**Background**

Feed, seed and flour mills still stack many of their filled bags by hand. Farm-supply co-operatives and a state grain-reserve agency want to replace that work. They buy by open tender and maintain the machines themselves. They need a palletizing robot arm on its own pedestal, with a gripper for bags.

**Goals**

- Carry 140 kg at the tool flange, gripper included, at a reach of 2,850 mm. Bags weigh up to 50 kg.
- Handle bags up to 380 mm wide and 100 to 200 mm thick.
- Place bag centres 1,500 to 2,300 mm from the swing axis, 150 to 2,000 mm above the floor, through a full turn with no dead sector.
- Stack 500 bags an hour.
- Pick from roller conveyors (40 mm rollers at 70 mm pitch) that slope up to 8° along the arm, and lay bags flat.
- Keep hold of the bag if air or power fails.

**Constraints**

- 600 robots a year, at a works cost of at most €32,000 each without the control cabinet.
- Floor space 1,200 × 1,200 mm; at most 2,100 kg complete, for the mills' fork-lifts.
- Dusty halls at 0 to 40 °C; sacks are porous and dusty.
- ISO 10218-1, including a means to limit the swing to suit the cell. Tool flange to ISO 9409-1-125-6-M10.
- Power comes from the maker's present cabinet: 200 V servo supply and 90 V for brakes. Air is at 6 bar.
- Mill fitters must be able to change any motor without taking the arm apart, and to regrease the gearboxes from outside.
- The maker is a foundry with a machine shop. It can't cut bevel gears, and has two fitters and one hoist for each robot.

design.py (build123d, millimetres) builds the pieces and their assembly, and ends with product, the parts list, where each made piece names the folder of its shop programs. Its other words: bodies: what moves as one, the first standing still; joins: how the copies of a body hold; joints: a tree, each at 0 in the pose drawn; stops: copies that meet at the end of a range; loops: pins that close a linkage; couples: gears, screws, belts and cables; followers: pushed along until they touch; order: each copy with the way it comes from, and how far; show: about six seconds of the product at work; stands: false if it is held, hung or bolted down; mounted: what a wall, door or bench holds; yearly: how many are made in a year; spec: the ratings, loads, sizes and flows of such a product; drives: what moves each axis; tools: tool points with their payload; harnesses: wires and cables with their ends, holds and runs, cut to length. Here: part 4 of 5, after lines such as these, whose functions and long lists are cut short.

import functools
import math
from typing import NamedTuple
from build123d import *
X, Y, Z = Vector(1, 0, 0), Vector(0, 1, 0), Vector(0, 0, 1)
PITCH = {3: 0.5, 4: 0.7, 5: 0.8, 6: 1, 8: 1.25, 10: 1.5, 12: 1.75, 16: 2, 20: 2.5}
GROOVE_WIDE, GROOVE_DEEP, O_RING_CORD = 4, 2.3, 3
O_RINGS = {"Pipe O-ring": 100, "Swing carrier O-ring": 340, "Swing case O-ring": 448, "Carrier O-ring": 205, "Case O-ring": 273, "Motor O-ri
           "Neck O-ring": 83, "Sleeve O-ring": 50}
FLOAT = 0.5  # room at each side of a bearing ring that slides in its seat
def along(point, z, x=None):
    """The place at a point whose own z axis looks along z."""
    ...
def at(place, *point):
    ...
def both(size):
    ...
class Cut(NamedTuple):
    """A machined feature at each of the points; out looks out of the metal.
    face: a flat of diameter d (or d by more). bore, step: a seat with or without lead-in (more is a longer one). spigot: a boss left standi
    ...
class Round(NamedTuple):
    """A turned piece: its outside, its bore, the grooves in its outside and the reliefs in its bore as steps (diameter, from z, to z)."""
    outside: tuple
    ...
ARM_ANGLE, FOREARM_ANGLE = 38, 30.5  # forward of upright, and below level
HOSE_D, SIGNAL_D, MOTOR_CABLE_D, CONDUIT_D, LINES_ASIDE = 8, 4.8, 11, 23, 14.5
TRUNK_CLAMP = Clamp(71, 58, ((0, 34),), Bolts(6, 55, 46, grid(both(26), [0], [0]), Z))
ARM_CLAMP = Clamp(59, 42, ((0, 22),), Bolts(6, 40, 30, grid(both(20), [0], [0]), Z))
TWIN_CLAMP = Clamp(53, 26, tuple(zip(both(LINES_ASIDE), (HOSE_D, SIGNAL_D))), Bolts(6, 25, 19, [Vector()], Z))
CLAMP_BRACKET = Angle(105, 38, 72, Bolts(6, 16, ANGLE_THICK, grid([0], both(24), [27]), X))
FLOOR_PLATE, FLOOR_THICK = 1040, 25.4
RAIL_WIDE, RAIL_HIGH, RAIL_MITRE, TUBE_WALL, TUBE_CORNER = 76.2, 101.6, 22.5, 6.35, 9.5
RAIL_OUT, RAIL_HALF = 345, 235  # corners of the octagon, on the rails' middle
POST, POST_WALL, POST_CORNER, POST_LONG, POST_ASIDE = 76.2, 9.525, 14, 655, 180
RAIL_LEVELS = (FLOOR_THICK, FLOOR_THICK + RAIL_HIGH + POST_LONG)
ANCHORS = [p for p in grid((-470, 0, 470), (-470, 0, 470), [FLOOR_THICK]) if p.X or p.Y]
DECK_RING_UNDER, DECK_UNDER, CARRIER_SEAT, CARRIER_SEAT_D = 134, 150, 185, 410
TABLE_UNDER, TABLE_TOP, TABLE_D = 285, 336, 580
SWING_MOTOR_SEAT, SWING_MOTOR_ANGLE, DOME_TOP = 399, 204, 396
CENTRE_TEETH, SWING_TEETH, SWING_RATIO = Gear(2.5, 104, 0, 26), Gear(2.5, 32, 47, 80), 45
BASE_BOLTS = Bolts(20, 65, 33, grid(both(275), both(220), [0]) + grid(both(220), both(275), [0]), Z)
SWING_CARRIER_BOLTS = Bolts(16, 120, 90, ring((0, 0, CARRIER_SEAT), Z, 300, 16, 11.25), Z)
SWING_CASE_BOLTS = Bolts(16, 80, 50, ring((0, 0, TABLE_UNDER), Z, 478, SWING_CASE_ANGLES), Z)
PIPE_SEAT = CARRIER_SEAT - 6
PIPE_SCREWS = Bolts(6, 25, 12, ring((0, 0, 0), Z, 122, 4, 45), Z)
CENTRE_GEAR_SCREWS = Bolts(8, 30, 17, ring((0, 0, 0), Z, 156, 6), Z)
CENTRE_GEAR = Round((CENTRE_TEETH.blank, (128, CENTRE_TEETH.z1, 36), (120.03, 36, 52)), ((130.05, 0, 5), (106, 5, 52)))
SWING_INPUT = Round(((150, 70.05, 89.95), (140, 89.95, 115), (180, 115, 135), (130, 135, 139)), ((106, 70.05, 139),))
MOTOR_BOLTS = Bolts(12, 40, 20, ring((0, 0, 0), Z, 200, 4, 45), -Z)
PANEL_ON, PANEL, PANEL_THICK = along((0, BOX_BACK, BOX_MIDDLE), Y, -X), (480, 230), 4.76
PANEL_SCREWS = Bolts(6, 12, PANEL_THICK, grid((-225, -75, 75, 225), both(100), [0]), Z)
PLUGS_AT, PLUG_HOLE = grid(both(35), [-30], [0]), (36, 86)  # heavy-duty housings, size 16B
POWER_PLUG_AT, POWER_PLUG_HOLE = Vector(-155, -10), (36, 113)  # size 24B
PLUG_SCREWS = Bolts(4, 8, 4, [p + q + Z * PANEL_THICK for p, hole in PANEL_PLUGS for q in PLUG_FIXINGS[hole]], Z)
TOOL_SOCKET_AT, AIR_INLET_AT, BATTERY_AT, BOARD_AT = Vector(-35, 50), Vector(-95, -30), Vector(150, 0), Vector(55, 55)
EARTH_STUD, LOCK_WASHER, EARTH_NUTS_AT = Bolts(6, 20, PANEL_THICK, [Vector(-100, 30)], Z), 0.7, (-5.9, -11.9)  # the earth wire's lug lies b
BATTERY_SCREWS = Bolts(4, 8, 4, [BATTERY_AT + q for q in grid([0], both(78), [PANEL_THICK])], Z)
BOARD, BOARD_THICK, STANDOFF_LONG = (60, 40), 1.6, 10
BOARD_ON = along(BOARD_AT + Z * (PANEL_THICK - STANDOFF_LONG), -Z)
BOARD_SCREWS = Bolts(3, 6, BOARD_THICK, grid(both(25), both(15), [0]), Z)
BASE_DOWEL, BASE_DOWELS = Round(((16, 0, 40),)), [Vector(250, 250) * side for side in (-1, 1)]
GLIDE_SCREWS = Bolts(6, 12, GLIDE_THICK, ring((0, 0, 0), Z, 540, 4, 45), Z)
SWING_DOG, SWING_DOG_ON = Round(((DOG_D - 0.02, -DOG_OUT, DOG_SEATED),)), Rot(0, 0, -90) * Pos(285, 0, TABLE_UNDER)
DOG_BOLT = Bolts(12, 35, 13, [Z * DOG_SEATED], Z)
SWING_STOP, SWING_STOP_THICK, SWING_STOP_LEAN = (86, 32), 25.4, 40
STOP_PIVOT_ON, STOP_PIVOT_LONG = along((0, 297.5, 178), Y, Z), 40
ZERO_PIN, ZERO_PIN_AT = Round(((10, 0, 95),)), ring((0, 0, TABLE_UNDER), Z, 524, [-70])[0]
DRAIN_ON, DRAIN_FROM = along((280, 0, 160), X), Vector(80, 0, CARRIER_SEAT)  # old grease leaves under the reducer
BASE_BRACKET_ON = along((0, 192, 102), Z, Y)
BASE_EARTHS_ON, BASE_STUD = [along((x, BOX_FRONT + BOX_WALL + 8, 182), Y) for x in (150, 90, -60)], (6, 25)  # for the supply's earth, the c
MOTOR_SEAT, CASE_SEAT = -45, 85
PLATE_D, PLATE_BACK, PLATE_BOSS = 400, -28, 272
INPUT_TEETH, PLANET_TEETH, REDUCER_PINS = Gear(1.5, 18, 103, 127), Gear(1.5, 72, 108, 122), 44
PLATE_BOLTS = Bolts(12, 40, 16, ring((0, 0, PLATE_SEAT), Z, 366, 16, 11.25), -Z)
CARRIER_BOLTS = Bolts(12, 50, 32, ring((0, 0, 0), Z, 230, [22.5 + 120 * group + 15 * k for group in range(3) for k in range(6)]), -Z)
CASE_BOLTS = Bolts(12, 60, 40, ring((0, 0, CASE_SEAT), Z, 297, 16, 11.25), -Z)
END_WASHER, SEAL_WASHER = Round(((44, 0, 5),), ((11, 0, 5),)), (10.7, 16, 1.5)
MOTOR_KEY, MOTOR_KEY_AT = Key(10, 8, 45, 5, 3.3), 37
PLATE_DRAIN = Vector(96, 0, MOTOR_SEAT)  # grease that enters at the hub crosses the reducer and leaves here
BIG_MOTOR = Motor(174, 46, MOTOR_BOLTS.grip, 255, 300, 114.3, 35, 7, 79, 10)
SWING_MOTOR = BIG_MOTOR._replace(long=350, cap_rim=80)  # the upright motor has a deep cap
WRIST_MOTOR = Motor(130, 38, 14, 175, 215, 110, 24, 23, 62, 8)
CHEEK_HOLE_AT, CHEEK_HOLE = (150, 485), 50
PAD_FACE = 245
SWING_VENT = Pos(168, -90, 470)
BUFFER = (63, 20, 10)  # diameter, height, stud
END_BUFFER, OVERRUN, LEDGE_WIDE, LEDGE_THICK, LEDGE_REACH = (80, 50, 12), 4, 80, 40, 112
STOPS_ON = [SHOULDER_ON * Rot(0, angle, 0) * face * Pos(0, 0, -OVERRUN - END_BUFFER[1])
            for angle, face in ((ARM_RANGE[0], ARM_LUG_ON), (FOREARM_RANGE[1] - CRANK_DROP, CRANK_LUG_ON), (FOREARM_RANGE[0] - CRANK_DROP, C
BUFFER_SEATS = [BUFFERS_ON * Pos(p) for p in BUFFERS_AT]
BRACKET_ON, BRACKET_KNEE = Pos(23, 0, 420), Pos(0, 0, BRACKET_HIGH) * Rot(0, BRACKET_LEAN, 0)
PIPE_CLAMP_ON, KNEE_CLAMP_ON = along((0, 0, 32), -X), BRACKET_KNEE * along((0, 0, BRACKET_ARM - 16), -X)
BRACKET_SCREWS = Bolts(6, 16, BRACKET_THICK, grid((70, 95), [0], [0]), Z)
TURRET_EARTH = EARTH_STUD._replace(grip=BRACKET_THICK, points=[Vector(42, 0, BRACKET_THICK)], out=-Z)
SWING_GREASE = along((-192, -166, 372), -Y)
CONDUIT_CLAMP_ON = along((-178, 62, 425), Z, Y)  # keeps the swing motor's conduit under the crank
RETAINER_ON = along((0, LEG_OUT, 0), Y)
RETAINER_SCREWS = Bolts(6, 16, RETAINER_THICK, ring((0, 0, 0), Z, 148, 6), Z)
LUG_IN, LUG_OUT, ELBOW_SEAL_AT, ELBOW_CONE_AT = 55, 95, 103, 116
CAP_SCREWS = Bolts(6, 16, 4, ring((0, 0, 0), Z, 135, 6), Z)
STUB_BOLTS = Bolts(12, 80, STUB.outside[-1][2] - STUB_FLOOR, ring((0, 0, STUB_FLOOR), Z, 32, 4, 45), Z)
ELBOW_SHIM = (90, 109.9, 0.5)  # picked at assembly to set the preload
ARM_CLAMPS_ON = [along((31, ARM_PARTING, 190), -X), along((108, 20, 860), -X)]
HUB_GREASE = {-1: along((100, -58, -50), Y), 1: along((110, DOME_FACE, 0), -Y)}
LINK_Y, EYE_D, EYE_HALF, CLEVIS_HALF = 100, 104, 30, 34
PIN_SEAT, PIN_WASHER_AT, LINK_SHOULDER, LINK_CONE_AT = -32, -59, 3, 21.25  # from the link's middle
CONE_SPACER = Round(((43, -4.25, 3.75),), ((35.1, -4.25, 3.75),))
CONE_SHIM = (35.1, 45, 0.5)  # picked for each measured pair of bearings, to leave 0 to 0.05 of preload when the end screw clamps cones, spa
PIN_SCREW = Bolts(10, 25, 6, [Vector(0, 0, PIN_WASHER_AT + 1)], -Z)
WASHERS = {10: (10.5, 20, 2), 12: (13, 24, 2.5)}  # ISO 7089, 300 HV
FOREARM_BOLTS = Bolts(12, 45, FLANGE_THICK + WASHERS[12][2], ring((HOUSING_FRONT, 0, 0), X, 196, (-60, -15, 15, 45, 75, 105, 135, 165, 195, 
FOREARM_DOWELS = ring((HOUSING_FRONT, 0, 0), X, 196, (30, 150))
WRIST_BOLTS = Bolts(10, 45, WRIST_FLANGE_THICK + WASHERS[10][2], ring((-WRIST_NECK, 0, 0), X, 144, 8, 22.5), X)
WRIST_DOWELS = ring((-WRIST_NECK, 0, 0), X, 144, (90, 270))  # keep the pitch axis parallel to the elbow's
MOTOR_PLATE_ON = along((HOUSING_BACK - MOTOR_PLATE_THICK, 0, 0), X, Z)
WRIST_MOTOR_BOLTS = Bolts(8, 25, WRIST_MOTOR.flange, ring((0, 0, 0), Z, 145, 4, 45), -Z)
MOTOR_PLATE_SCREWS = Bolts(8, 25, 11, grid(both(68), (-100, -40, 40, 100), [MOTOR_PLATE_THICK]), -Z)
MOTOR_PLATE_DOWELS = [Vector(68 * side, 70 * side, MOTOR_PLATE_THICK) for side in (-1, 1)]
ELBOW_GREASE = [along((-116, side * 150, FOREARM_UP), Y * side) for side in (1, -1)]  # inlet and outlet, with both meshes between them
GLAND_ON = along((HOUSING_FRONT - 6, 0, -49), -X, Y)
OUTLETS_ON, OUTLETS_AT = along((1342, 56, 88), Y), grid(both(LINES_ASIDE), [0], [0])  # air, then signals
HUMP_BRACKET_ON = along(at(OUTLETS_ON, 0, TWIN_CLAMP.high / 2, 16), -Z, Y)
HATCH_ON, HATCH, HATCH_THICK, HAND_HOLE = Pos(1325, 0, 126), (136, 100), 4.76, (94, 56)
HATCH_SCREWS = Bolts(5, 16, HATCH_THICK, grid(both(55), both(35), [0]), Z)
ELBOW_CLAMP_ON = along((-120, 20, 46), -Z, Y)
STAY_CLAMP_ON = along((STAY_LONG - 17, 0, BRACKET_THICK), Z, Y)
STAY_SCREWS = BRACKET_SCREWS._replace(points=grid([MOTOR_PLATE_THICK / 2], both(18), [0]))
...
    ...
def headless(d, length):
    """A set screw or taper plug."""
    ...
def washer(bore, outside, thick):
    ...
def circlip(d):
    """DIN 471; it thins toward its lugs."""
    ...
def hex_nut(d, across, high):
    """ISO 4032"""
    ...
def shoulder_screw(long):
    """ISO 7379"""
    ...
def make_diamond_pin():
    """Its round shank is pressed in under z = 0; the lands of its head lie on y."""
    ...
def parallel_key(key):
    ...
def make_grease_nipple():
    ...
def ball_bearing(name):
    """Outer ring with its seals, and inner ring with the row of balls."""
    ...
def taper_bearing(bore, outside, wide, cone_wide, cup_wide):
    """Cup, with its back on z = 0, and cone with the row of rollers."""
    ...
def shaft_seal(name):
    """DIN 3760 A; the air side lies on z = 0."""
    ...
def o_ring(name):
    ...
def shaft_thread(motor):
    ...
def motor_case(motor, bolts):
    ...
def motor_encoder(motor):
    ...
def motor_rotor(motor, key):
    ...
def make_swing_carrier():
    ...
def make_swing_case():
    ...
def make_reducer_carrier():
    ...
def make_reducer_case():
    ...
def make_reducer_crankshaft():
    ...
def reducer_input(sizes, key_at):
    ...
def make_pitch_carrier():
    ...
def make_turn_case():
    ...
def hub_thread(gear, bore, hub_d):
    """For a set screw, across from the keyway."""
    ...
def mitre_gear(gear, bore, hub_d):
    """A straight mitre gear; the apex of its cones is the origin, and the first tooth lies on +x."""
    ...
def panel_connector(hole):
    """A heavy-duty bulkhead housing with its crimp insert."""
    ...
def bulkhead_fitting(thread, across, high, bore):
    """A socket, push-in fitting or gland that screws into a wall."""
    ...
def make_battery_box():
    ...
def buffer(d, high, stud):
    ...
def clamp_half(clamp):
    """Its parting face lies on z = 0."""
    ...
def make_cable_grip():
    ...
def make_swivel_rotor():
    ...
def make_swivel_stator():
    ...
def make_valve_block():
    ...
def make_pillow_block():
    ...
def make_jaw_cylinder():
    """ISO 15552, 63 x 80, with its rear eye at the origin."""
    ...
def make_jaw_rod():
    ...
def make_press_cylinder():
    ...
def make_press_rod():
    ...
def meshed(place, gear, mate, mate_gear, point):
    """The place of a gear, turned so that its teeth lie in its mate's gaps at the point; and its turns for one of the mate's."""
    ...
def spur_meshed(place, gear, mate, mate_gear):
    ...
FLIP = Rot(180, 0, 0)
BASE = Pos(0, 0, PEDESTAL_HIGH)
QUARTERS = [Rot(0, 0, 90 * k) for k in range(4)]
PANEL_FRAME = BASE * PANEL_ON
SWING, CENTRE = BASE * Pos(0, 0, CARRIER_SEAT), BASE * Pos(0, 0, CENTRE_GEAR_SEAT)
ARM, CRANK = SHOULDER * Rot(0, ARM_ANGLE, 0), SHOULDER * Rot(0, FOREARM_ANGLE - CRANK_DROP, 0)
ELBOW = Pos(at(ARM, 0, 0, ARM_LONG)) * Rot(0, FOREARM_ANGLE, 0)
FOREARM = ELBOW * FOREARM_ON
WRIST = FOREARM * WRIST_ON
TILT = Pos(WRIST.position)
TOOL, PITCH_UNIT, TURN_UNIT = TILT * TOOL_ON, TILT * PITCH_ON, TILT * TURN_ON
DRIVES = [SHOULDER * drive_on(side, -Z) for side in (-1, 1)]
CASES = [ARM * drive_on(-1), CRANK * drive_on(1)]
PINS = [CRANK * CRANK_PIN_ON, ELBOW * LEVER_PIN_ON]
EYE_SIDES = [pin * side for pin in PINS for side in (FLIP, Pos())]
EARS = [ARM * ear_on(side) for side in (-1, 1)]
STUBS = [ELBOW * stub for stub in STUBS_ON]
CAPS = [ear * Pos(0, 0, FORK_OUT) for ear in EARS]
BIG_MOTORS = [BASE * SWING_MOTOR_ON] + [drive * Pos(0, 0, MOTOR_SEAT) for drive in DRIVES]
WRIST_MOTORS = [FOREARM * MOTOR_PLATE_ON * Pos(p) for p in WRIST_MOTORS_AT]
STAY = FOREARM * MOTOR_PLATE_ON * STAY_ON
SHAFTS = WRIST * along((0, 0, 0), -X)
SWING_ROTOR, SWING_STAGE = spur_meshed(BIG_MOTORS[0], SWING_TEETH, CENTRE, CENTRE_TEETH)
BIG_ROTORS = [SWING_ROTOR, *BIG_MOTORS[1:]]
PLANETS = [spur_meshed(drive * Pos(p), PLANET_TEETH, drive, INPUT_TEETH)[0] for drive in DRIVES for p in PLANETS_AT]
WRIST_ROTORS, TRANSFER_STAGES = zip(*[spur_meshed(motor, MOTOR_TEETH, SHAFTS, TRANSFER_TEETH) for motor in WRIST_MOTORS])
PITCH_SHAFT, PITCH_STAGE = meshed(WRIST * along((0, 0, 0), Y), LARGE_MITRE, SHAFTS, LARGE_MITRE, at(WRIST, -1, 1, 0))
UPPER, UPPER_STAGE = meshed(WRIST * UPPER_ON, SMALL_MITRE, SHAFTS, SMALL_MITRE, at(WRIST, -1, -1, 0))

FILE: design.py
LOWER, LOWER_STAGE = spur_meshed(TILT * LOWER_ON, LOWER_TEETH, UPPER, UPPER_TEETH)
TURN_SHAFT, TURN_STAGE = meshed(TILT * along((0, 0, LOWER_SHAFT), -Z), SMALL_MITRE, LOWER, SMALL_MITRE, at(TILT, 0, -1, LOWER_SHAFT - 1))
PITCH_IN, TURN_IN = PITCH_SHAFT * Pos(0, 0, LEFT_CHEEK[1]), TURN_SHAFT * Pos(0, 0, LOWER_SHAFT - BLOCK_UNDER)
PINION_END = WRIST_MOTOR.shoulder + MOTOR_PINION.outside[-1][2]
SMALL_KEYS = [*[SHAFTS * Pos(25, 0, z) for z in TUBE_KEYS], *[shaft * Pos(10, 0, MITRE_KEY_AT) for shaft in (SHAFTS, UPPER, LOWER)], PITCH_IN * Pos(10, 0, PITCH_KEY_AT), TURN_IN * Pos(10, 0, TURN_KEY_AT)]
BEARINGS_AT = {
    "Centre bearing": [CENTRE * Pos(0, 0, CENTRE_GEAR.outside[-1][1])], "Crank bearing": [ARM * RETAINER_ON * FLIP * Pos(0, 0, FLOAT)],
    "Neck bearing": [SHAFTS * Pos(0, 0, LARGE_MITRE.z1)], "Tube bearing": [SHAFTS * Pos(0, 0, TUBE_REAR_SEAT)],
    "Mitre bearing": [SHAFTS * Pos(0, 0, NOSE_FROM)], "Shaft bearing": [SHAFTS * Pos(0, 0, z) for z in SHAFT_BEARINGS_AT],
    "Cross bearing": [shaft * Pos(0, 0, z) for shaft in (UPPER, LOWER) for _, z, _ in SLEEVE_BORE[::2]], "Cheek bearing": [UPPER * Pos(0, 0, UPPER_SLEEVE.outside[-1][1])],
    "Cover bearing": [UPPER * Pos(0, 0, SLEEVE_TO + 1 + UPPER_GEAR.outside[-1][1])],
    "Elbow bearing": [ear * Pos(0, 0, ELBOW_CONE_AT + ELBOW_BEARING[2]) * FLIP for ear in EARS], "Link bearing": [side * Pos(0, 0, LINK_SHOULDER) for side in EYE_SIDES],
}
SHIMS = [shaft * Pos(0, 0, z) for shaft in (UPPER, LOWER) for z in (SLEEVE_FROM - 1, SLEEVE_TO)] + [SHAFTS * Pos(0, 0, z) for z in (NOSE_FROM - 1, SMALL_MITRE.z1)]
CLIPS = [SHAFTS * Pos(0, 0, SHAFT_BEARINGS_AT[0]) * FLIP, SHAFTS * Pos(0, 0, SHAFT_CLIPS_AT[0]) * FLIP, SHAFTS * Pos(0, 0, SHAFT_CLIPS_AT[1]), LOWER * Pos(0, 0, CROSS_CLIP_AT)]
MITRES_AT = dict(zip(MITRES, ([SHAFTS], [PITCH_SHAFT], [SHAFTS, UPPER, LOWER], [TURN_SHAFT])))
MITRE_SCREWS = [MITRES_AT[name][0] * along((-shaft.outside[0][0] / 2 - 6, 0, hub_thread(*MITRES[name]).points[0].Z), -X) for name, shaft in (("Hollow mitre gear", TUBE_NOSE), ("Input mitre gear", TURN_INPUT))]
GREASE_INLETS = [BASE * SWING_GREASE, ARM * HUB_GREASE[-1], CRANK * HUB_GREASE[1], ELBOW * ELBOW_GREASE[0], TILT * GEAR_COVER_ON * Pos(GEAR_COVER_GREASE), WRIST * Pos(BARREL_GREASE)]
GREASE_OUTLETS = [*[drive * along(PLATE_DRAIN, -Z) for drive in DRIVES], ELBOW * ELBOW_GREASE[1], TILT * along(CHEEK_GREASE, Y), PITCH_UNIT * Pos(PITCH_COVER_CUTS[-1].points[0]), BASE * SWING_VENT]
# Each pair is a round dowel and a diamond pin, whose lands stand across the line between the two
PIN_PAIRS = [[place * along(p - out * sunk, out, (pair[1] - pair[0]).normalized()) for p in pair] for place, pair, out, sunk in (
    (FOREARM, FOREARM_DOWELS, X, 12), (FOREARM * MOTOR_PLATE_ON, MOTOR_PLATE_DOWELS, -Z, 12), (TOOL, ADAPTER_DOWELS, Z, 10), (WRIST, WRIST_DOWELS, X, 11))]
DOWELS = [first for first, _ in PIN_PAIRS]
DIAMOND_PINS = [TOOL * Pos(TOOL_DOWEL), TOOL * Pos(TOOL_DOWEL - Z * SWIVEL_HIGH), TURN_UNIT * Pos(FLANGE_DOWEL) * FLIP, *[second * Pos(0, 0, -DIAMOND_PIN.outside[0][1]) for _, second in PIN_PAIRS]]
JAWS = [TOOL * half * JAW_ON for half in HALVES]
JAW_SHAFTS = [jaw * along((0, 0, 0), X) for jaw in JAWS]
SWING_ARMS = [shaft * Pos(0, 0, x) for shaft in JAW_SHAFTS for x in SWING_ARMS_AT]
HANGERS, ROD_PINS = ([TOOL * half * place for half in HALVES] for place in (HANGER_ON, ROD_PIN_ON))
CYLINDERS = [hanger * Pos(0, 0, -(EYE_WIDE + 1) / 2) for hanger in HANGERS]
INSERTS = [shaft * Pos(0, 0, x) for shaft in JAW_SHAFTS for x in both(PILLOW_X)]
PRESS = TOOL * Pos(0, 0, PRESS_FACE)
GROMMETS = [BASE * along((CHEEK_HOLE_AT[0], side * PAD_FACE, CHEEK_HOLE_AT[1]), Y * side) for side in (-1, 1)]
EARTH_POINTS = [PANEL_FRAME * Pos(EARTH_STUD.points[0]), BASE * BRACKET_ON * Pos(TURRET_EARTH.points[0]) * FLIP, *[BASE * seat * FLIP for seat in BASE_EARTHS_ON]]
WRIST_SEALS = [*WRIST_MOTORS, TURN_UNIT * FLIP, WRIST * along(Y * BARREL_LEFT, -Y)]
GLAND = FOREARM * GLAND_ON
AIR_OUTLET, TOOL_OUTLET = (FOREARM * OUTLETS_ON * Pos(p) for p in OUTLETS_AT)
CLAMP_BRACKETS = [BASE * BASE_BRACKET_ON, FOREARM * HUMP_BRACKET_ON]
CLAMPS = {  # one at each side of J1, J2, the elbow and J4, one under the wrist motors and one beside the swing motor
    "Trunk clamp": (TRUNK_CLAMP, [CLAMP_BRACKETS[0] * CLAMP_BRACKET.clamp_on, BASE * BRACKET_ON * PIPE_CLAMP_ON]),
    "Arm clamp": (ARM_CLAMP, [BASE * BRACKET_ON * KNEE_CLAMP_ON, *[ARM * seat for seat in ARM_CLAMPS_ON], ELBOW * ELBOW_CLAMP_ON, STAY * STAY_CLAMP_ON, BASE * CONDUIT_CLAMP_ON]),
    "Twin clamp": (TWIN_CLAMP, [CLAMP_BRACKETS[1] * CLAMP_BRACKET.clamp_on, TILT * TORQUE_ARM_ON * TORQUE_ARM.clamp_on * HALVES[1]]),
}


def copies(piece, places):
    return [place * piece for place in places]


def washers(bolts, frame):
    return copies(washer(*WASHERS[bolts.d]), [head * FLIP for head in bolts.places(frame)])


def clamp_halves(name):
    clamp, seats = CLAMPS[name]
    return copies(clamp_half(clamp), [seat * Pos(0, 0, clamp.high / 2) * side for seat in seats for side in (FLIP, Pos())])


def clamp_screws(name):
    clamp, seats = CLAMPS[name]
    return screws(clamp.screws, *seats)


if __name__ == "__main__":
    rings = {name: ball_bearing(name) for name in BALL_BEARINGS} | {"Elbow bearing": taper_bearing(*ELBOW_BEARING), "Link bearing": taper_bearing(*LINK_BEARING)}
    outer, inner = ({name: copies(pair[k], BEARINGS_AT[name]) for name, pair in rings.items()} for k in (0, 1))
    mitres = {name: copies(mitre_gear(*sizes), MITRES_AT[name]) for name, sizes in MITRES.items()}
    assembly = Compound(children=[
        Pos() * make_floor_plate(),  # Floor plate-1
        *copies(turned(Round(((20, -50, 0),))), [Pos(p.X, p.Y, 50) for p in ANCHORS]),  # Anchor stud
        *copies(hex_nut(20, 30, 18), [Pos(p) for p in ANCHORS]),  # Anchor nut
        *copies(make_side_rail(), [quarter * Pos(0, RAIL_OUT, z) for z in RAIL_LEVELS for quarter in QUARTERS]),  # Side rail
        *copies(make_corner_rail(), [quarter * Rot(0, 0, 45) * Pos(0, (RAIL_OUT + RAIL_HALF) / math.sqrt(2), z) for z in RAIL_LEVELS for quarter in QUARTERS]),  # Corner rail
        *copies(make_post(), [quarter * Pos(x, RAIL_OUT, FLOOR_THICK + RAIL_HIGH) for quarter in QUARTERS for x in both(POST_ASIDE)]),  # Post
        BASE * make_top_plate(),  # Top plate-1
        *copies(turned(BASE_DOWEL), [BASE * Pos(p - Z * 20) for p in BASE_DOWELS]),  # Base dowel
        BASE * make_glide_sheet(),  # Glide sheet-1
        *screws(GLIDE_SCREWS, BASE),  # Glide sheet screw

        BASE * make_base(),  # Base-1
        *screws(BASE_BOLTS, BASE),  # Base bolt

        BASE * DRAIN_ON * headless(20, 10),  # Drain plug-1
        BASE * Pos(0, 0, PIPE_SEAT) * make_cable_pipe(),  # Cable pipe-1
        BASE * Pos(0, 0, PIPE_SEAT - GROOVE_DEEP / 2) * o_ring("Pipe O-ring"),  # Pipe O-ring-1
        *screws(PIPE_SCREWS, BASE * Pos(0, 0, PIPE_SEAT)),  # Pipe screw
        PANEL_FRAME * make_connector_plate(),  # Connector plate-1
        *screws(PANEL_SCREWS, PANEL_FRAME),  # Panel screw
        *copies(panel_connector(PLUG_HOLE), [PANEL_FRAME * Pos(p + Z * PANEL_THICK) for p in PLUGS_AT]),  # Panel connector
        PANEL_FRAME * Pos(POWER_PLUG_AT + Z * PANEL_THICK) * panel_connector(POWER_PLUG_HOLE),  # Power connector-1
        *screws(PLUG_SCREWS, PANEL_FRAME),  # Connector screw
        *copies(bulkhead_fitting(16, 19, 16, 6), [PANEL_FRAME * Pos(TOOL_SOCKET_AT + Z * PANEL_THICK), TOOL_OUTLET]),  # Tool socket
        *copies(bulkhead_fitting(16, 19, 24, 8), [PANEL_FRAME * Pos(AIR_INLET_AT + Z * PANEL_THICK), AIR_OUTLET]),  # Air inlet
        *screws(EARTH_STUD, PANEL_FRAME) + screws(TURRET_EARTH, BASE * BRACKET_ON),  # Earth stud
        *copies(headless(*BASE_STUD), [BASE * seat * Pos(0, 0, 15) for seat in BASE_EARTHS_ON]),  # Base earth stud
        *copies(washer(6.4, 11, -LOCK_WASHER), EARTH_POINTS),  # Earth lock washer
        *copies(hex_nut(6, 10, 5.2), [stud * Pos(0, 0, z) for stud in EARTH_POINTS for z in EARTH_NUTS_AT]),  # Earth nut
        PANEL_FRAME * Pos(BATTERY_AT + Z * PANEL_THICK) * make_battery_box(),  # Battery box-1
        *screws(BATTERY_SCREWS, PANEL_FRAME),  # Battery box screw
        *copies(turned(Round(((4.2, 0, STANDOFF_LONG),)), [Cut("drill", [Vector()], -Z, 3, STANDOFF_LONG)]), [PANEL_FRAME * BOARD_ON * Pos(p - Z * STANDOFF_LONG) for p in BOARD_SCREWS.points]),  # Standoff
        PANEL_FRAME * BOARD_ON * make_battery_board(),  # Battery board-1
        *screws(BOARD_SCREWS, PANEL_FRAME * BOARD_ON),  # Board screw

        SWING * make_swing_carrier(),  # Swing reducer carrier-1
        SWING * make_swing_case(),  # Swing reducer case-1
        SWING * turned(SWING_INPUT, [CENTRE_GEAR_SCREWS.moved(SWING.inverse() * CENTRE).tapped()]),  # Swing reducer input-1
        SWING * Pos(0, 0, GROOVE_DEEP / 2) * o_ring("Swing carrier O-ring"),  # Swing carrier O-ring-1
        BASE * Pos(0, 0, TABLE_UNDER - GROOVE_DEEP / 2) * o_ring("Swing case O-ring"),  # Swing case O-ring-1
        *screws(SWING_CARRIER_BOLTS, BASE),  # Swing carrier bolt
        *screws(SWING_CASE_BOLTS, BASE),  # Swing case bolt
        CENTRE * make_centre_gear(),  # Centre gear-1
        *screws(CENTRE_GEAR_SCREWS, CENTRE),  # Centre gear screw
        *outer["Centre bearing"],  # Centre bearing outer
        *inner["Centre bearing"],  # Centre bearing inner
        BASE * make_turret(),  # Turret-1
        BASE * SWING_DOG_ON * make_swing_dog(),  # Swing dog-1
        *screws(DOG_BOLT, BASE * SWING_DOG_ON),  # Dog bolt
        BASE * STOP_PIVOT_ON * Rot(0, 0, SWING_STOP_LEAN) * make_swing_stop(),  # Swing stop-1
        BASE * STOP_PIVOT_ON * shoulder_screw(STOP_PIVOT_LONG),  # Stop pivot-1
        BASE * along(ZERO_PIN_AT + Z * 12, -Z) * turned(ZERO_PIN),  # Zero pin-1
        BASE * Pos(0, 0, DOME_TOP - 2) * FLIP * shaft_seal("Pipe seal"),  # Pipe seal-1
        BASE * BRACKET_ON * make_cable_bracket(),  # Cable bracket-1
        *screws(BRACKET_SCREWS, BASE * BRACKET_ON),  # Bracket screw
        *copies(buffer(*BUFFER), [BASE * seat for seat in BUFFER_SEATS]),  # Buffer
        *copies(buffer(*END_BUFFER), [BASE * seat for seat in STOPS_ON]),  # End buffer
        *copies(make_cable_grip(), GROMMETS),  # Cable grip
        *copies(make_clamp_bracket(), CLAMP_BRACKETS),  # Clamp bracket
        *screws(CLAMP_BRACKET.screws, *CLAMP_BRACKETS),  # Clamp bracket screw
        *clamp_halves("Trunk clamp"),  # Trunk clamp
        *clamp_screws("Trunk clamp"),  # Trunk clamp screw
        *clamp_halves("Arm clamp"),  # Arm clamp
        *clamp_screws("Arm clamp"),  # Arm clamp screw
        *clamp_halves("Twin clamp"),  # Twin clamp
        *clamp_screws("Twin clamp"),  # Twin clamp screw

        *copies(motor_case(BIG_MOTOR, MOTOR_BOLTS), BIG_MOTORS),  # Main motor
        BIG_MOTORS[0] * motor_encoder(SWING_MOTOR),  # Swing encoder-1
        *copies(motor_encoder(BIG_MOTOR), BIG_MOTORS[1:]),  # Main encoder
        *copies(motor_rotor(BIG_MOTOR, MOTOR_KEY), BIG_ROTORS),  # Main rotor
        *copies(parallel_key(MOTOR_KEY), [rotor * Pos(BIG_MOTOR.shaft / 2, 0, MOTOR_KEY_AT) for rotor in BIG_ROTORS]),  # Main motor key
        *copies(o_ring("Motor O-ring"), [motor * Pos(0, 0, -GROOVE_DEEP / 2) for motor in BIG_MOTORS]),  # Motor O-ring
        *screws(MOTOR_BOLTS, *BIG_MOTORS),  # Main motor bolt
        SWING_ROTOR * make_swing_pinion(),  # Swing pinion-1
        *copies(make_end_washer(), [SWING_ROTOR * Pos(0, 0, SWING_TEETH.z1)] + [pin * Pos(0, 0, PIN_WASHER_AT) * FLIP for pin in PINS]),  # End washer
        *screws(PIN_SCREW, SWING_ROTOR * Pos(0, 0, SWING_TEETH.z1 + PIN_WASHER_AT) * FLIP, *PINS),  # End screw
        *copies(make_input_pinion(), DRIVES),  # Input pinion
        *copies(washer(*SEAL_WASHER), [drive * Pos(0, 0, INPUT_TEETH.z1) for drive in DRIVES]),  # Sealing washer
        *copies(cap_screw(10, 110), [drive * Pos(0, 0, INPUT_TEETH.z1 + SEAL_WASHER[2]) for drive in DRIVES]),  # Draw bolt
        *copies(make_motor_flange(), DRIVES),  # Motor flange
        *copies(shaft_seal("Pinion seal"), [drive * Pos(0, 0, PLATE_BACK) for drive in DRIVES]),  # Pinion seal
        *screws(PLATE_BOLTS, *DRIVES),  # Motor flange bolt
        *copies(make_reducer_carrier(), DRIVES),  # Reducer carrier
        *copies(make_reducer_crankshaft(), PLANETS),  # Reducer crankshaft
        *copies(make_reducer_case(), CASES),  # Reducer case
        *copies(o_ring("Carrier O-ring"), [drive * Pos(0, 0, GROOVE_DEEP / 2) for drive in DRIVES]),  # Carrier O-ring
        *copies(o_ring("Case O-ring"), [case * Pos(0, 0, CASE_SEAT - GROOVE_DEEP / 2) for case in CASES]),  # Case O-ring
        *screws(CARRIER_BOLTS, *DRIVES),  # Carrier bolt
        *screws(CASE_BOLTS, *CASES),  # Case bolt

        ARM * make_lower_arm(),  # Lower arm-1
        *outer["Crank bearing"],  # Crank bearing outer
        *inner["Crank bearing"],  # Crank bearing inner
        ARM * RETAINER_ON * make_bearing_retainer(),  # Bearing retainer-1
        *screws(RETAINER_SCREWS, ARM * RETAINER_ON),  # Retainer screw
        CRANK * make_crank(),  # Crank-1
        Pos(PINS[0].position) * Rot(0, ARM_ANGLE, 0) * make_rear_link(),  # Rear link-1
        *outer["Link bearing"],  # Link bearing outer
        *inner["Link bearing"],  # Link bearing inner
        *copies(shaft_seal("Link seal"), [side * Pos(0, 0, EYE_HALF) * FLIP for side in EYE_SIDES]),  # Link seal
        *copies(make_cone_spacer(), PINS),  # Cone spacer
        *copies(washer(*CONE_SHIM), [pin * Pos(0, 0, CONE_SPACER.outside[0][2]) for pin in PINS]),  # Cone shim
        *copies(make_pin_collar(), PINS),  # Pin collar
        *copies(make_link_pin(), PINS),  # Link pin
        ELBOW * make_elbow_housing(),  # Elbow housing-1
        *copies(make_elbow_stub(), STUBS),  # Elbow stub
        *screws(STUB_BOLTS, *STUBS),  # Stub bolt
        *copies(shaft_seal("Elbow seal"), [ear * Pos(0, 0, ELBOW_SEAL_AT) for ear in EARS]),  # Elbow seal
        *outer["Elbow bearing"],  # Elbow bearing outer
        *inner["Elbow bearing"],  # Elbow bearing inner
        *copies(washer(*ELBOW_SHIM), [cup * FLIP for cup in BEARINGS_AT["Elbow bearing"]]),  # Elbow shim
        *copies(make_elbow_cap(), CAPS),  # Elbow cap
        *screws(CAP_SCREWS, *CAPS),  # Elbow cap screw

        FOREARM * make_forearm(),  # Forearm-1
        FOREARM * along((0, 0, 0), X) * make_shaft_guard(),  # Shaft guard-1
        *washers(FOREARM_BOLTS, FOREARM),  # Forearm washer
        *screws(FOREARM_BOLTS, FOREARM),  # Forearm bolt
        *copies(turned(Round(((10, 0, 20),))), DOWELS),  # Dowel
        *copies(make_diamond_pin(), DIAMOND_PINS),  # Diamond pin
        GLAND * bulkhead_fitting(25, 29, 24, TOOL_BUNDLE),  # Cable gland-1
        FOREARM * HATCH_ON * make_hump_cover(),  # Hump cover-1
        *screws(HATCH_SCREWS, FOREARM * HATCH_ON),  # Hump cover screw
        FOREARM * MOTOR_PLATE_ON * make_wrist_motor_plate(),  # Wrist motor plate-1
        *screws(MOTOR_PLATE_SCREWS, FOREARM * MOTOR_PLATE_ON),  # Motor plate screw
        *copies(motor_case(WRIST_MOTOR, WRIST_MOTOR_BOLTS), WRIST_MOTORS),  # Wrist motor
        *copies(motor_encoder(WRIST_MOTOR), WRIST_MOTORS),  # Wrist encoder
        *copies(motor_rotor(WRIST_MOTOR, PINION_KEY), WRIST_ROTORS),  # Wrist rotor
        *copies(parallel_key(PINION_KEY), [rotor * Pos(WRIST_MOTOR.shaft / 2, 0, MOTOR_KEY_AT) for rotor in WRIST_ROTORS]),  # Wrist motor key
        *copies(make_motor_pinion(), [WRIST_ROTORS[0] * Pos(0, 0, PINION_END) * FLIP, WRIST_ROTORS[1] * Pos(0, 0, WRIST_MOTOR.shoulder)]),  # Motor pinion
        *copies(make_pinion_washer(), [rotor * Pos(0, 0, PINION_END) for rotor in WRIST_ROTORS]),  # Pinion washer
        *copies(cap_screw(8, 20), [rotor * Pos(0, 0, PINION_END + 3) for rotor in WRIST_ROTORS]),  # Pinion screw
        *copies(o_ring("Wrist O-ring"), [face * Pos(0, 0, -GROOVE_DEEP / 2) for face in WRIST_SEALS]),  # Wrist O-ring
        *screws(WRIST_MOTOR_BOLTS, *WRIST_MOTORS),  # Wrist motor bolt
        STAY * make_harness_stay(),  # Harness stay-1
        *screws(STAY_SCREWS, STAY),  # Stay screw
        SHAFTS * make_drive_tube(),  # Drive tube-1
        SHAFTS * make_tube_nose(),  # Tube nose-1
        SHAFTS * make_tube_tail(),  # Tube tail-1
        SHAFTS * make_drive_shaft(),  # Drive shaft-1
        SHAFTS * make_shaft_nose(),  # Shaft nose-1
        SHAFTS * make_shaft_tail(),  # Shaft tail-1
        SHAFTS * make_bearing_spacer(),  # Bearing spacer-1
        *copies(shaft_seal("Tube seal"), [SHAFTS * Pos(0, 0, NECK_SEAL_AT) * FLIP, SHAFTS * Pos(0, 0, TUBE_SEAL_AT)]),  # Tube seal
        *copies(shaft_seal("Shaft seal"), [SHAFTS * Pos(0, 0, SHAFT_SEALS_AT[0]) * FLIP, SHAFTS * Pos(0, 0, SHAFT_SEALS_AT[1])]),  # Shaft seal
        *copies(circlip(25), CLIPS),  # Shaft circlip
        SHAFTS * Pos(0, 0, TUBE_CLIP_AT) * circlip(50),  # Tube circlip-1
        SHAFTS * Pos(0, 0, TUBE_GEAR_AT) * FLIP * make_tube_gear(),  # Tube gear-1
        SHAFTS * Pos(0, 0, SHAFT_GEAR_AT) * FLIP * make_shaft_gear(),  # Shaft gear-1
        *outer["Neck bearing"],  # Neck bearing outer
        *inner["Neck bearing"],  # Neck bearing inner
        *outer["Tube bearing"],  # Tube bearing outer
        *inner["Tube bearing"],  # Tube bearing inner
        *outer["Mitre bearing"],  # Mitre bearing outer
        *inner["Mitre bearing"],  # Mitre bearing inner
        *outer["Shaft bearing"],  # Shaft bearing outer
        *inner["Shaft bearing"],  # Shaft bearing inner
        *copies(parallel_key(SMALL_KEY), SMALL_KEYS),  # Gear key
        SHAFTS * make_neck_sleeve(),  # Neck sleeve-1
        SHAFTS * Pos(0, 0, NECK_RING_AT) * o_ring("Neck O-ring"),  # Neck O-ring-1
        *mitres["Hollow mitre gear"],  # Hollow mitre gear
        *mitres["Large mitre gear"],  # Large mitre gear
        *mitres["Small mitre gear"],  # Small mitre gear
        *mitres["Input mitre gear"],  # Input mitre gear
        *copies(headless(6, 6), MITRE_SCREWS),  # Mitre set screw

        WRIST * make_wrist_housing(),  # Wrist housing-1
        *washers(WRIST_BOLTS, WRIST),  # Wrist washer
        *screws(WRIST_BOLTS, WRIST),  # Wrist bolt
        WRIST * UPPER_ON * make_upper_sleeve(),  # Upper sleeve-1
        UPPER * Pos(0, 0, SLEEVE_RING_AT) * o_ring("Sleeve O-ring"),  # Sleeve O-ring-1
        BEARINGS_AT["Cheek bearing"][0] * Pos(0, 0, -FLOAT - SEALS["Cheek seal"][2]) * shaft_seal("Cheek seal"),  # Cheek seal-1
        TILT * LOWER_ON * make_lower_sleeve(),  # Lower sleeve-1
        *screws(UPPER_SLEEVE_SCREWS, WRIST * UPPER_ON) + screws(LOWER_SLEEVE_SCREWS, TILT * LOWER_ON),  # Sleeve screw
        *copies(make_cross_shaft(), [UPPER, LOWER]),  # Cross shaft
        *outer["Cross bearing"],  # Cross bearing outer
        *inner["Cross bearing"],  # Cross bearing inner
        *copies(washer(20.1, 28, 1), SHIMS),  # Shim
        *outer["Cheek bearing"],  # Cheek bearing outer
        *inner["Cheek bearing"],  # Cheek bearing inner
        UPPER * Pos(0, 0, SLEEVE_TO + 1) * make_upper_gear(),  # Upper gear-1
        LOWER * Pos(0, 0, SLEEVE_TO + 1) * make_lower_gear(),  # Lower gear-1
        *outer["Cover bearing"],  # Cover bearing outer
        *inner["Cover bearing"],  # Cover bearing inner
        TILT * make_tilting_housing(),  # Tilting housing-1
        TILT * GEAR_COVER_ON * make_gear_cover(),  # Gear cover-1
        *screws(GEAR_COVER_SCREWS, TILT * GEAR_COVER_ON),  # Gear cover screw
        WRIST * PITCH_ON * make_pitch_carrier(),  # Pitch reducer carrier-1
        PITCH_UNIT * turned(PITCH_CASE, PITCH_CASE_CUTS),  # Pitch reducer case-1
        PITCH_IN * reducer_input(PITCH_INPUT, PITCH_KEY_AT),  # Pitch reducer input-1
        *screws(PITCH_CARRIER_BOLTS, WRIST * PITCH_ON),  # Pitch carrier bolt
        *screws(PITCH_CASE_BOLTS, PITCH_UNIT),  # Pitch case bolt
        PITCH_UNIT * make_pitch_cover(),  # Pitch cover-1
        *screws(PITCH_COVER_SCREWS, PITCH_UNIT),  # Pitch cover screw
        TURN_UNIT * make_turn_case(),  # Flange reducer case-1
        TURN_UNIT * turned(TURN_OUTPUT, [FLANGE_SCREWS.tapped(), Cut("ream", [FLANGE_DOWEL], Z, 10, 11)]),  # Flange reducer output-1
        TURN_IN * reducer_input(TURN_INPUT, TURN_KEY_AT),  # Flange reducer input-1
        *screws(TURN_BOLTS, TURN_UNIT),  # Flange reducer bolt
        TURN_UNIT * make_tool_flange(),  # Tool flange-1
        *screws(FLANGE_SCREWS, TURN_UNIT),  # Tool flange screw
        *copies(make_grease_nipple(), GREASE_INLETS),  # Grease nipple
        *copies(headless(10, 8), GREASE_OUTLETS),  # Grease plug

        TOOL * make_swivel_rotor(),  # Feed-through rotor-1
        TOOL * make_swivel_stator(),  # Feed-through stator-1
        TILT * TORQUE_ARM_ON * make_torque_arm(),  # Torque arm-1
        *screws(TORQUE_ARM.screws, TILT * TORQUE_ARM_ON),  # Torque arm screw
        TOOL * make_adapter_plate(),  # Adapter plate-1
        TOOL * make_gripper_deck(),  # Gripper deck-1
        *screws(ADAPTER_BOLTS, TOOL),  # Adapter bolt
        *screws(TOOL_BOLTS, TOOL),  # Tool bolt
        *copies(make_side_plate(), [TOOL * half * SIDE_PLATE_ON for half in HALVES]),  # Side plate
        *screws(SIDE_PLATE_SCREWS, *[TOOL * half * SIDE_PLATE_ON for half in HALVES]),  # Side plate screw
        TOOL * VALVE_ON * make_valve_block(),  # Valve block-1
        *screws(VALVE_SCREWS, TOOL * VALVE_ON),  # Valve screw
        *copies(make_pillow_block(), [jaw * along((x, 0, PILLOW_HIGH), -Z, Y) for jaw in JAWS for x in both(PILLOW_X)]),  # Pillow block
        *copies(turned(PILLOW_INSERT, [PILLOW_GRUB]), INSERTS),  # Pillow block insert
        *copies(headless(6, 6), [insert * along((0, -JAW_SHAFT_D / 2 - 6, PILLOW_GRUB.points[0].Z), -Y) for insert in INSERTS]),  # Insert set screw
        *washers(PILLOW_BOLTS, TOOL),  # Pillow block washer
        *screws(PILLOW_BOLTS, TOOL),  # Pillow block bolt
        *copies(make_jaw_shaft(), JAW_SHAFTS),  # Jaw shaft
        *copies(parallel_key(JAW_KEY), [shaft * Pos(JAW_SHAFT_D / 2, 0, x) for shaft in JAW_SHAFTS for x in JAW_KEYS]),  # Jaw key
        *copies(make_jaw_lever(), [shaft * Pos(0, 0, LEVER_X) for shaft in JAW_SHAFTS]),  # Jaw lever
        *copies(make_swing_arm(), SWING_ARMS),  # Swing arm
        *screws(CLAMP_SCREW, *SWING_ARMS),  # Clamp screw
        *copies(make_top_bar(), JAWS),  # Top bar
        *screws(TOP_BAR_SCREWS, *JAWS),  # Top bar screw
        *copies(make_tine_bar(), JAWS),  # Tine bar
        *screws(TINE_BAR_SCREWS, *JAWS),  # Tine bar screw
        *copies(make_tine(), [jaw * Pos(p) for jaw in JAWS for p in TINES_AT]),  # Tine
        *screws(TINE_SCREWS, *JAWS),  # Tine screw
        *copies(make_hanger(), HANGERS),  # Hanger
        *screws(HANGER_SCREWS, *HANGERS),  # Hanger screw
        *copies(make_jaw_cylinder(), CYLINDERS),  # Jaw cylinder
        *copies(make_jaw_rod(), CYLINDERS),  # Jaw cylinder rod
        *copies(washer(*PIVOT_WASHER), [pivot * Pos(0, 0, -PIVOT_LONG) for pivot in HANGERS + ROD_PINS]),  # Pivot washer
        *copies(shoulder_screw(PIVOT_LONG), [pivot * FLIP for pivot in HANGERS + ROD_PINS]),  # Shoulder screw
        TOOL * make_press_cylinder(),  # Press cylinder-1

        PRESS * make_press_rod(),  # Press cylinder rod-1
        *screws(PRESS_SCREWS, TOOL),  # Press cylinder screw
        PRESS * make_press_block(),  # Press block-1
        PRESS * Pos(0, 0, -PAD_SCREWS.grip) * make_press_pad(),  # Press pad-1
        *screws(PAD_SCREWS, PRESS),  # Pad screw
    ])


# ======== Pieces ========
YELLOW, DARK, GREY = "#f0cb14 paint", "#3d3d40 paint", "#838ca1 paint"
MADE = [
    ("mild steel S235", "#77787a paint", "Floor plate"),
    ("mild steel S235", GREY, "Side rail, Corner rail, Post, Top plate"),
    ("cast iron", DARK, "Base"),
    ("ductile iron", YELLOW, "Turret, Motor flange, Lower arm, Crank, Rear link, Elbow housing"),
    ("aluminium A356", YELLOW, "Forearm, Wrist housing, Tilting housing"),  # heat treated to T6 at the foundry
    ("aluminium 6061-T6", YELLOW, "Wrist motor plate, Hump cover, Gear cover, Pitch cover, Top bar, Tine bar"),
    ("aluminium 6061-T6", "anodised aluminium", "Gripper deck, Side plate, Press pad, Swing arm"),
    ("aluminium 6061-T6", "black anodised", "Elbow cap, Hanger, Jaw lever, Press block"),
    ("aluminium 6061-T6", "aluminium", "Neck sleeve, Shaft guard"),
    ("mild steel S235", DARK, "Connector plate"),
    ("mild steel S235", "zinc steel", "Cable bracket, Clamp bracket, Harness stay, Bearing retainer, Torque arm"),
    ("mild steel S235", "blackened steel", "Adapter plate, Swing stop"),
    ("mild steel S235", "steel", "Drive tube, Drive shaft"),
    ("alloy steel 42CrMo4", "steel", "Centre gear, Swing pinion, Motor pinion, Tube gear, Shaft gear, Upper gear, Lower gear, Elbow stub, Cross shaft"),
    ("case-hardening steel 16MnCr5", "steel", "Input pinion"),
    ("alloy steel 42CrMo4", "blackened steel", "Link pin, Tool flange, Swing dog"),
    ("steel C45", "steel", "Pin collar, Cone spacer, Pinion washer, Tube nose, Tube tail, Shaft nose, Shaft tail, Bearing spacer, Upper sleeve, Lower sleeve"),
    ("steel C45", "blackened steel", "Cable pipe, End washer, Jaw shaft"),
    ("stainless steel 304", "stainless steel", "Tine"),
    ("acetal (POM)", "white plastic", "Glide sheet"),
    ("FR4", "green plastic", "Battery board"),
]
SCREWS = {
    "Base bolt": BASE_BOLTS, "Pipe screw": PIPE_SCREWS, "Panel screw": PANEL_SCREWS, "Connector screw": PLUG_SCREWS, "Earth stud": EARTH_STUD, "Battery box screw": BATTERY_SCREWS,
    "Board screw": BOARD_SCREWS, "Swing carrier bolt": SWING_CARRIER_BOLTS, "Swing case bolt": SWING_CASE_BOLTS, "Centre gear screw": CENTRE_GEAR_SCREWS, "Bracket screw": BRACKET_SCREWS,
    "Main motor bolt": MOTOR_BOLTS, "End screw": PIN_SCREW, "Motor flange bolt": PLATE_BOLTS, "Carrier bolt": CARRIER_BOLTS, "Case bolt": CASE_BOLTS, "Retainer screw": RETAINER_SCREWS,
    "Elbow cap screw": CAP_SCREWS, "Forearm bolt": FOREARM_BOLTS, "Motor plate screw": MOTOR_PLATE_SCREWS, "Wrist motor bolt": WRIST_MOTOR_BOLTS, "Wrist bolt": WRIST_BOLTS,
    "Sleeve screw": UPPER_SLEEVE_SCREWS, "Gear cover screw": GEAR_COVER_SCREWS, "Pitch carrier bolt": PITCH_CARRIER_BOLTS, "Pitch case bolt": PITCH_CASE_BOLTS,
    "Pitch cover screw": PITCH_COVER_SCREWS, "Flange reducer bolt": TURN_BOLTS, "Tool flange screw": FLANGE_SCREWS, "Torque arm screw": TORQUE_ARM.screws, "Tool bolt": TOOL_BOLTS,
    "Side plate screw": SIDE_PLATE_SCREWS, "Valve screw": VALVE_SCREWS, "Pillow block bolt": PILLOW_BOLTS, "Top bar screw": TOP_BAR_SCREWS, "Tine bar screw": TINE_BAR_SCREWS,
    "Hanger screw": HANGER_SCREWS, "Press cylinder screw": PRESS_SCREWS, "Pad screw": PAD_SCREWS, "Clamp bracket screw": CLAMP_BRACKET.screws, "Stay screw": STAY_SCREWS, "Tine screw": TINE_SCREWS,
    "Glide sheet screw": GLIDE_SCREWS, "Dog bolt": DOG_BOLT, "Stub bolt": STUB_BOLTS, "Hump cover screw": HATCH_SCREWS, "Adapter bolt": ADAPTER_BOLTS, "Clamp screw": CLAMP_SCREW,
} | {f"{name} screw": clamp.screws for name, (clamp, _) in CLAMPS.items()}
MAIN_SERVO = "AC servo motor 200 V 5.5 kW, 36 N m and 44 A at stall, 100 at peak, up to 4000 rpm, flange 174, with 90 V spring brake and absolute encoder"
WRIST_SERVO = "AC servo motor 200 V 2.5 kW, 11 N m and 13 A at stall, 32 at peak, up to 4000 rpm, flange 130, with 90 V spring brake and absolute encoder"
SWING_REDUCER = "hollow cycloidal reducer, class RV-500C, 45 to 1, 4900 N m, with main bearings and lip seal"
MAIN_REDUCER = "cycloidal reducer, class RV-500N, 44 pins, 4900 N m, with main bearings and lip seal"
PITCH_REDUCER = "cycloidal reducer, class RV-60N, 81 to 1 (80 with the case turning), 600 N m, with input shaft, main bearings and lip seal"
FLANGE_REDUCER = "cycloidal reducer, class RV-42N, 41 to 1, 412 N m, with input shaft, main bearings and lip seal"
FEED_THROUGH = "rotary feed-through for flange ISO 9409-1-125, one air passage and a slip ring of 8 ways, 24 V 2 A, with steel torque pin"
JAW_CYLINDER = "ISO 15552 air cylinder 63 x 80, 1870 N out and 1680 N in at 6 bar, with end cushions, end lock when drawn in, throttle fittings, rear eye, rod eye and position switch"
PRESS_CYLINDER = "guided air cylinder 50 x 150, 1178 N at 6 bar, with rear flange, push-in fittings and position switch"
PILLOW_BLOCK = "cast pillow block with sealed ball insert for a 25 shaft, centre height 36.5"


def bought(name, material, finish, grams, *tapped, male=None):
    threads = [{"male": False, "d": cut.d, "pitch": PITCH[cut.d], "from": list(p), "to": list(p - cut.out * cut.depth)} for cut in tapped for p in cut.points]
    threads += [{"male": True, "d": male[0], "pitch": male[1], "from": [0, 0, 0], "to": [0, 0, -male[2]]}] if male else []
    return {"bought": name, "material": material, "finish": finish, "grams": grams} | ({"threads": threads} if threads else {})


def bearing_rings(piece, name, bore, outside, wide):
    grams = round(0.0022 * (outside ** 2 - bore ** 2) * wide)
    return {f"{piece} {ring}": bought(f"{name}, {bore} x {outside} x {wide}", "bearing steel 100Cr6", "ground steel", grams) for ring in ("outer", "inner")}


PIECES = {name: {"folder": name.lower().replace(" ", "_"), "material": material, "finish": finish} for material, finish, names in MADE for name in names.split(", ")}
PIECES |= {name: {"bought": f"ISO4762 M{bolts.d}x{bolts.length}", "finish": "blackened steel"} for name, bolts in SCREWS.items()}
PIECES |= {name: {"bought": f"ORING {bore}x{O_RING_CORD}"} for name, bore in O_RINGS.items()}
PIECES |= {name: bought("rotary shaft seal {} x {} x {}, type A, {}".format(*sizes, rubber), f"rubber {rubber}", "black rubber", sizes[1] // 2)
           for name, sizes in SEALS.items() for rubber in ["FKM" if name == "Pinion seal" else "NBR"]}  # the pinion's track runs at 10 m/s
PIECES |= {name: bought(f"parallel key DIN6885 A {key.wide} x {key.high} x {key.long}", "steel C45", "steel", round(key.wide * key.high * key.long / 135))
           for name, key in (("Main motor key", MOTOR_KEY), ("Wrist motor key", PINION_KEY), ("Jaw key", JAW_KEY), ("Gear key", SMALL_KEY))}
PIECES |= {name: bought(f"half of a cable block clamp DIN 3015, {clamp.long} x {clamp.high} x {clamp.wide}, with rubber liner for " + " and ".join(str(d) for _, d in clamp.bores), "PP", "black plastic",
                        round(clamp.long * clamp.high / 110)) for name, (clamp, _) in CLAMPS.items()}
for piece, (number, *sizes) in BALL_BEARINGS.items():
    PIECES |= bearing_rings(piece, f"deep groove ball bearing {number}", *sizes)
PIECES |= bearing_rings("Elbow bearing", "taper roller bearing 30212", *ELBOW_BEARING[:3]) | bearing_rings("Link bearing", "taper roller bearing 30207", *LINK_BEARING[:3])
PIECES |= {
    "Anchor stud": {"bought": "ROD M20x50"},  # a bonded anchor, 170 deep in the concrete, of which only the end above the floor is drawn
    "Anchor nut": {"bought": "ISO4032 M20"},
    "Earth nut": {"bought": "ISO4032 M6"},
    "Base earth stud": {"bought": "ISO4026 M{}x{}".format(*BASE_STUD)},
    "Earth lock washer": bought("serrated lock washer DIN 6798 A 6.4", "spring steel", "zinc steel", 0.4),
    "Mitre set screw": {"bought": "ISO4026 M6x6"},
    "Draw bolt": {"bought": "ISO4762 M10x110"},
    "Pinion screw": {"bought": "ISO4762 M8x20"},
    "Insert set screw": {"bought": "ISO4026 M6x6"},
    "Forearm washer": {"bought": "ISO7089 M12", "finish": "blackened steel"},
    "Wrist washer": {"bought": "ISO7089 M10", "finish": "blackened steel"},
    "Pillow block washer": {"bought": "ISO7089 M10"},
    "Pivot washer": {"bought": "ISO7089 M16"},
    "Base dowel": {"bought": "ISO2338 16x40"},
    "Zero pin": {"bought": "ISO2338 10x95"},
    "Shaft circlip": bought("shaft circlip DIN 471 25 x 1.2, groove 23.9 x 1.3", "spring steel", "blackened steel", 2) | {"flexible": True},
    "Tube circlip": bought("shaft circlip DIN 471 50 x 2, groove 47 x 2.15", "spring steel", "blackened steel", 10) | {"flexible": True},
    "Dowel": {"bought": "ISO2338 10x20"},
    "Diamond pin": bought("diamond locating pin 10 x 20, hardened and ground, shank m6, relieved head e7", "bearing steel 100Cr6", "ground steel", 10),
    "Standoff": {"bought": f"STANDOFF M3x{STANDOFF_LONG}"},  # self-clinching: its hexagon head sinks into the plate
    "Sealing washer": bought("bonded sealing washer M10, 10.7 x 16 x 1.5, steel with NBR lip", "steel", "zinc steel", 1),
    "Elbow shim": bought("shim ring DIN 988 90 x 110 x 0.5", "spring steel", "steel", 12),
    "Cone shim": bought("shim ring DIN 988 35 x 45 x 0.5, from a set that makes 0.3 to 1.3 in steps of 0.05", "spring steel", "steel", 2.5),
    "Shim": bought("shim ring DIN 988 20 x 28 x 1", "spring steel", "steel", 2),
    "Shoulder screw": bought("shoulder screw 16 x 25, M12, ISO 7379, 12.9", "alloy steel 42CrMo4", "blackened steel", 85, male=(12, 1.75, 18)),
    "Stop pivot": bought(f"shoulder screw 16 x {STOP_PIVOT_LONG}, M12, ISO 7379, 12.9", "alloy steel 42CrMo4", "blackened steel", 110, male=(12, 1.75, 18)),
    "Grease nipple": bought("straight cone-head grease nipple, M10 x 1", "zinc steel", "zinc steel", 6, male=(10, 1, 5.5)),
    "Grease plug": bought("taper screw plug DIN906 M10x1, steel, hexagon socket 5", "steel", "blackened steel", 4, male=(10, 1, 8)),
    "Drain plug": bought("taper screw plug DIN906 M20x1.5, steel, hexagon socket 10", "steel", "blackened steel", 19, male=(20, 1.5, 10)),
    "Buffer": bought("polyurethane buffer 63 x 20 on a steel plate with M10 stud", "steel", "black rubber", 160, male=(10, 1.5, 16)),
    "End buffer": bought("solid polyurethane buffer 80 x 50, 90 Shore A, between two steel plates, with M12 stud", "steel", "black rubber", 560, male=(12, 1.75, 16)),
    "Cable grip": bought(f"split cable grip with a lip at each end, for a {CHEEK_HOLE} hole, with bores of {CONDUIT_D} and {SIGNAL_D}", "rubber NBR", "black rubber", 75),
    "Cable gland": bought("cable gland M25 x 1.5 with two-hole insert for 8 and 5, nylon, IP68", "PA6", "black plastic", 18, male=(25, 1.5, 9)),
    "Power connector": bought("heavy-duty bulkhead connector, size 24B, six modules of two crimp contacts, 1000 V 70 A, with earth contact", "aluminium A380", "grey paint", 520),
    "Panel connector": bought("heavy-duty bulkhead connector, size 16B, crimp insert of 46 contacts, 500 V 16 A, coded", "aluminium A380", "grey paint", 260),
    "Tool socket": bought("8-way M12 panel socket with M16 x 1 neck, 30 V, 2 A", "brass C360", "nickel", 25, male=(16, 1, 9)),
    "Air inlet": bought("push-in bulkhead fitting M16 x 1, 8 mm tube, 10 bar", "brass C360", "nickel", 30, male=(16, 1, 9)),
    "Battery box": bought("battery box with lid and four alkaline D cells, 6 V", "ABS", "black plastic", 660),
    "Main motor": bought(MAIN_SERVO, "steel", "#1b1b1d paint", 23000),
    "Main encoder": bought(MAIN_SERVO, "aluminium A380", "#c4202a paint", 1200),
    "Swing encoder": bought(MAIN_SERVO, "aluminium A380", "#c4202a paint", 1600),
    "Main rotor": bought(MAIN_SERVO, "steel", "steel", 9500, shaft_thread(BIG_MOTOR)),
    "Wrist motor": bought(WRIST_SERVO, "steel", "#1b1b1d paint", 8500),
    "Wrist encoder": bought(WRIST_SERVO, "aluminium A380", "#c4202a paint", 500),
    "Wrist rotor": bought(WRIST_SERVO, "steel", "steel", 3200, shaft_thread(WRIST_MOTOR)),
    "Swing reducer carrier": bought(SWING_REDUCER, "steel", "steel", 68000),
    "Swing reducer case": bought(SWING_REDUCER, "steel", "#1b1b1d paint", 50000, SWING_CASE_BOLTS.moved(Pos(0, 0, -CARRIER_SEAT)).tapped()),
    "Swing reducer input": bought(SWING_REDUCER, "steel", "steel", 5000, CENTRE_GEAR_SCREWS.moved(SWING.inverse() * CENTRE).tapped()),
    "Reducer carrier": bought(MAIN_REDUCER, "steel", "steel", 36000, CARRIER_BOLTS.tapped()),
    "Reducer case": bought(MAIN_REDUCER, "steel", "#1b1b1d paint", 11000),
    "Reducer crankshaft": bought(MAIN_REDUCER, "steel", "steel", 1600),
    "Pitch reducer carrier": bought(PITCH_REDUCER, "steel", "steel", 4500),
    "Pitch reducer case": bought(PITCH_REDUCER, "steel", "#1b1b1d paint", 3600, PITCH_COVER_SCREWS.tapped()),
    "Pitch reducer input": bought(PITCH_REDUCER, "steel", "steel", 550),
    "Flange reducer case": bought(FLANGE_REDUCER, "steel", "#26272b paint", 3900),
    "Flange reducer output": bought(FLANGE_REDUCER, "steel", "steel", 3000, FLANGE_SCREWS.tapped()),
    "Flange reducer input": bought(FLANGE_REDUCER, "steel", "steel", 230),
    "Hollow mitre gear": bought("mitre gear, module 2.5, 30 teeth, hardened and lapped, bore 50 with keyway", "case-hardening steel 16MnCr5", "steel", 380, hub_thread(*MITRES["Hollow mitre gear"])),
    "Large mitre gear": bought("mitre gear, module 2.5, 30 teeth, hardened and lapped, bore 20 N7 with keyway", "case-hardening steel 16MnCr5", "steel", 500),
    "Small mitre gear": bought("mitre gear, module 2, 24 teeth, hardened and lapped, bore 20 N7 with keyway", "case-hardening steel 16MnCr5", "steel", 120),
    "Input mitre gear": bought("mitre gear, module 2, 24 teeth, hardened and lapped, bore 20 G7 with keyway and M6 cross thread", "case-hardening steel 16MnCr5", "steel", 120, hub_thread(*MITRES["Input mitre gear"])),
    "Feed-through rotor": bought(FEED_THROUGH, "aluminium 6061-T6", "black anodised", 3200),
    "Feed-through stator": bought(FEED_THROUGH, "aluminium 6061-T6", "black anodised", 1500),
    "Valve block": bought("valve terminal, three 5/2 solenoid valves, 24 V 4 W, the jaws' two with double coil and detent, with pressure switch and three switch inputs", "aluminium 6061-T6", "black plastic", 850),
    "Pillow block": bought(PILLOW_BLOCK, "cast iron", "#1d2027 paint", 715),
    "Pillow block insert": bought(PILLOW_BLOCK, "bearing steel 100Cr6", "bright steel", 86, PILLOW_GRUB),
    "Jaw cylinder": bought(JAW_CYLINDER, "aluminium 6061-T6", "black anodised", 2100),
    "Jaw cylinder rod": bought(JAW_CYLINDER, "steel C45", "chrome", 950),
    "Press cylinder": bought(PRESS_CYLINDER, "aluminium 6061-T6", "anodised aluminium", 3900),
    "Press cylinder rod": bought(PRESS_CYLINDER, "steel C45", "chrome", 2000, PAD_SCREWS.tapped(PRESS_YOKE)),
}

# ======== Order of assembly; each step also says which body its copies belong to ========
BODIES, JOINS = {"base": []}, []
ENCODERS = ["Swing encoder-1", "Main encoder-1", "Main encoder-2", "Wrist encoder-1", "Wrist encoder-2"]


def batch(name, count, k=0):
    return [f"{name}-{k * count + n + 1}" for n in range(count)]


def put(body, names, source=None, travel=60, pressed=None):
    """A step. A bought unit whose parts lie on several bodies gives one body for each name."""
    names = [names] if isinstance(names, str) else names
    for owner, name in zip([body] * len(names) if isinstance(body, str) else body, names):
        BODIES.setdefault(owner, []).append(name)
        JOINS.extend([[name, pressed, "press"]] if pressed else [])
    return {"put": names} | ({"from": list(source), "travel": travel} if source else {})


def bolt(body, name, source, k=0):
    return put(body, batch(name, len(SCREWS[name].points), k), source, SCREWS[name].length + 5)
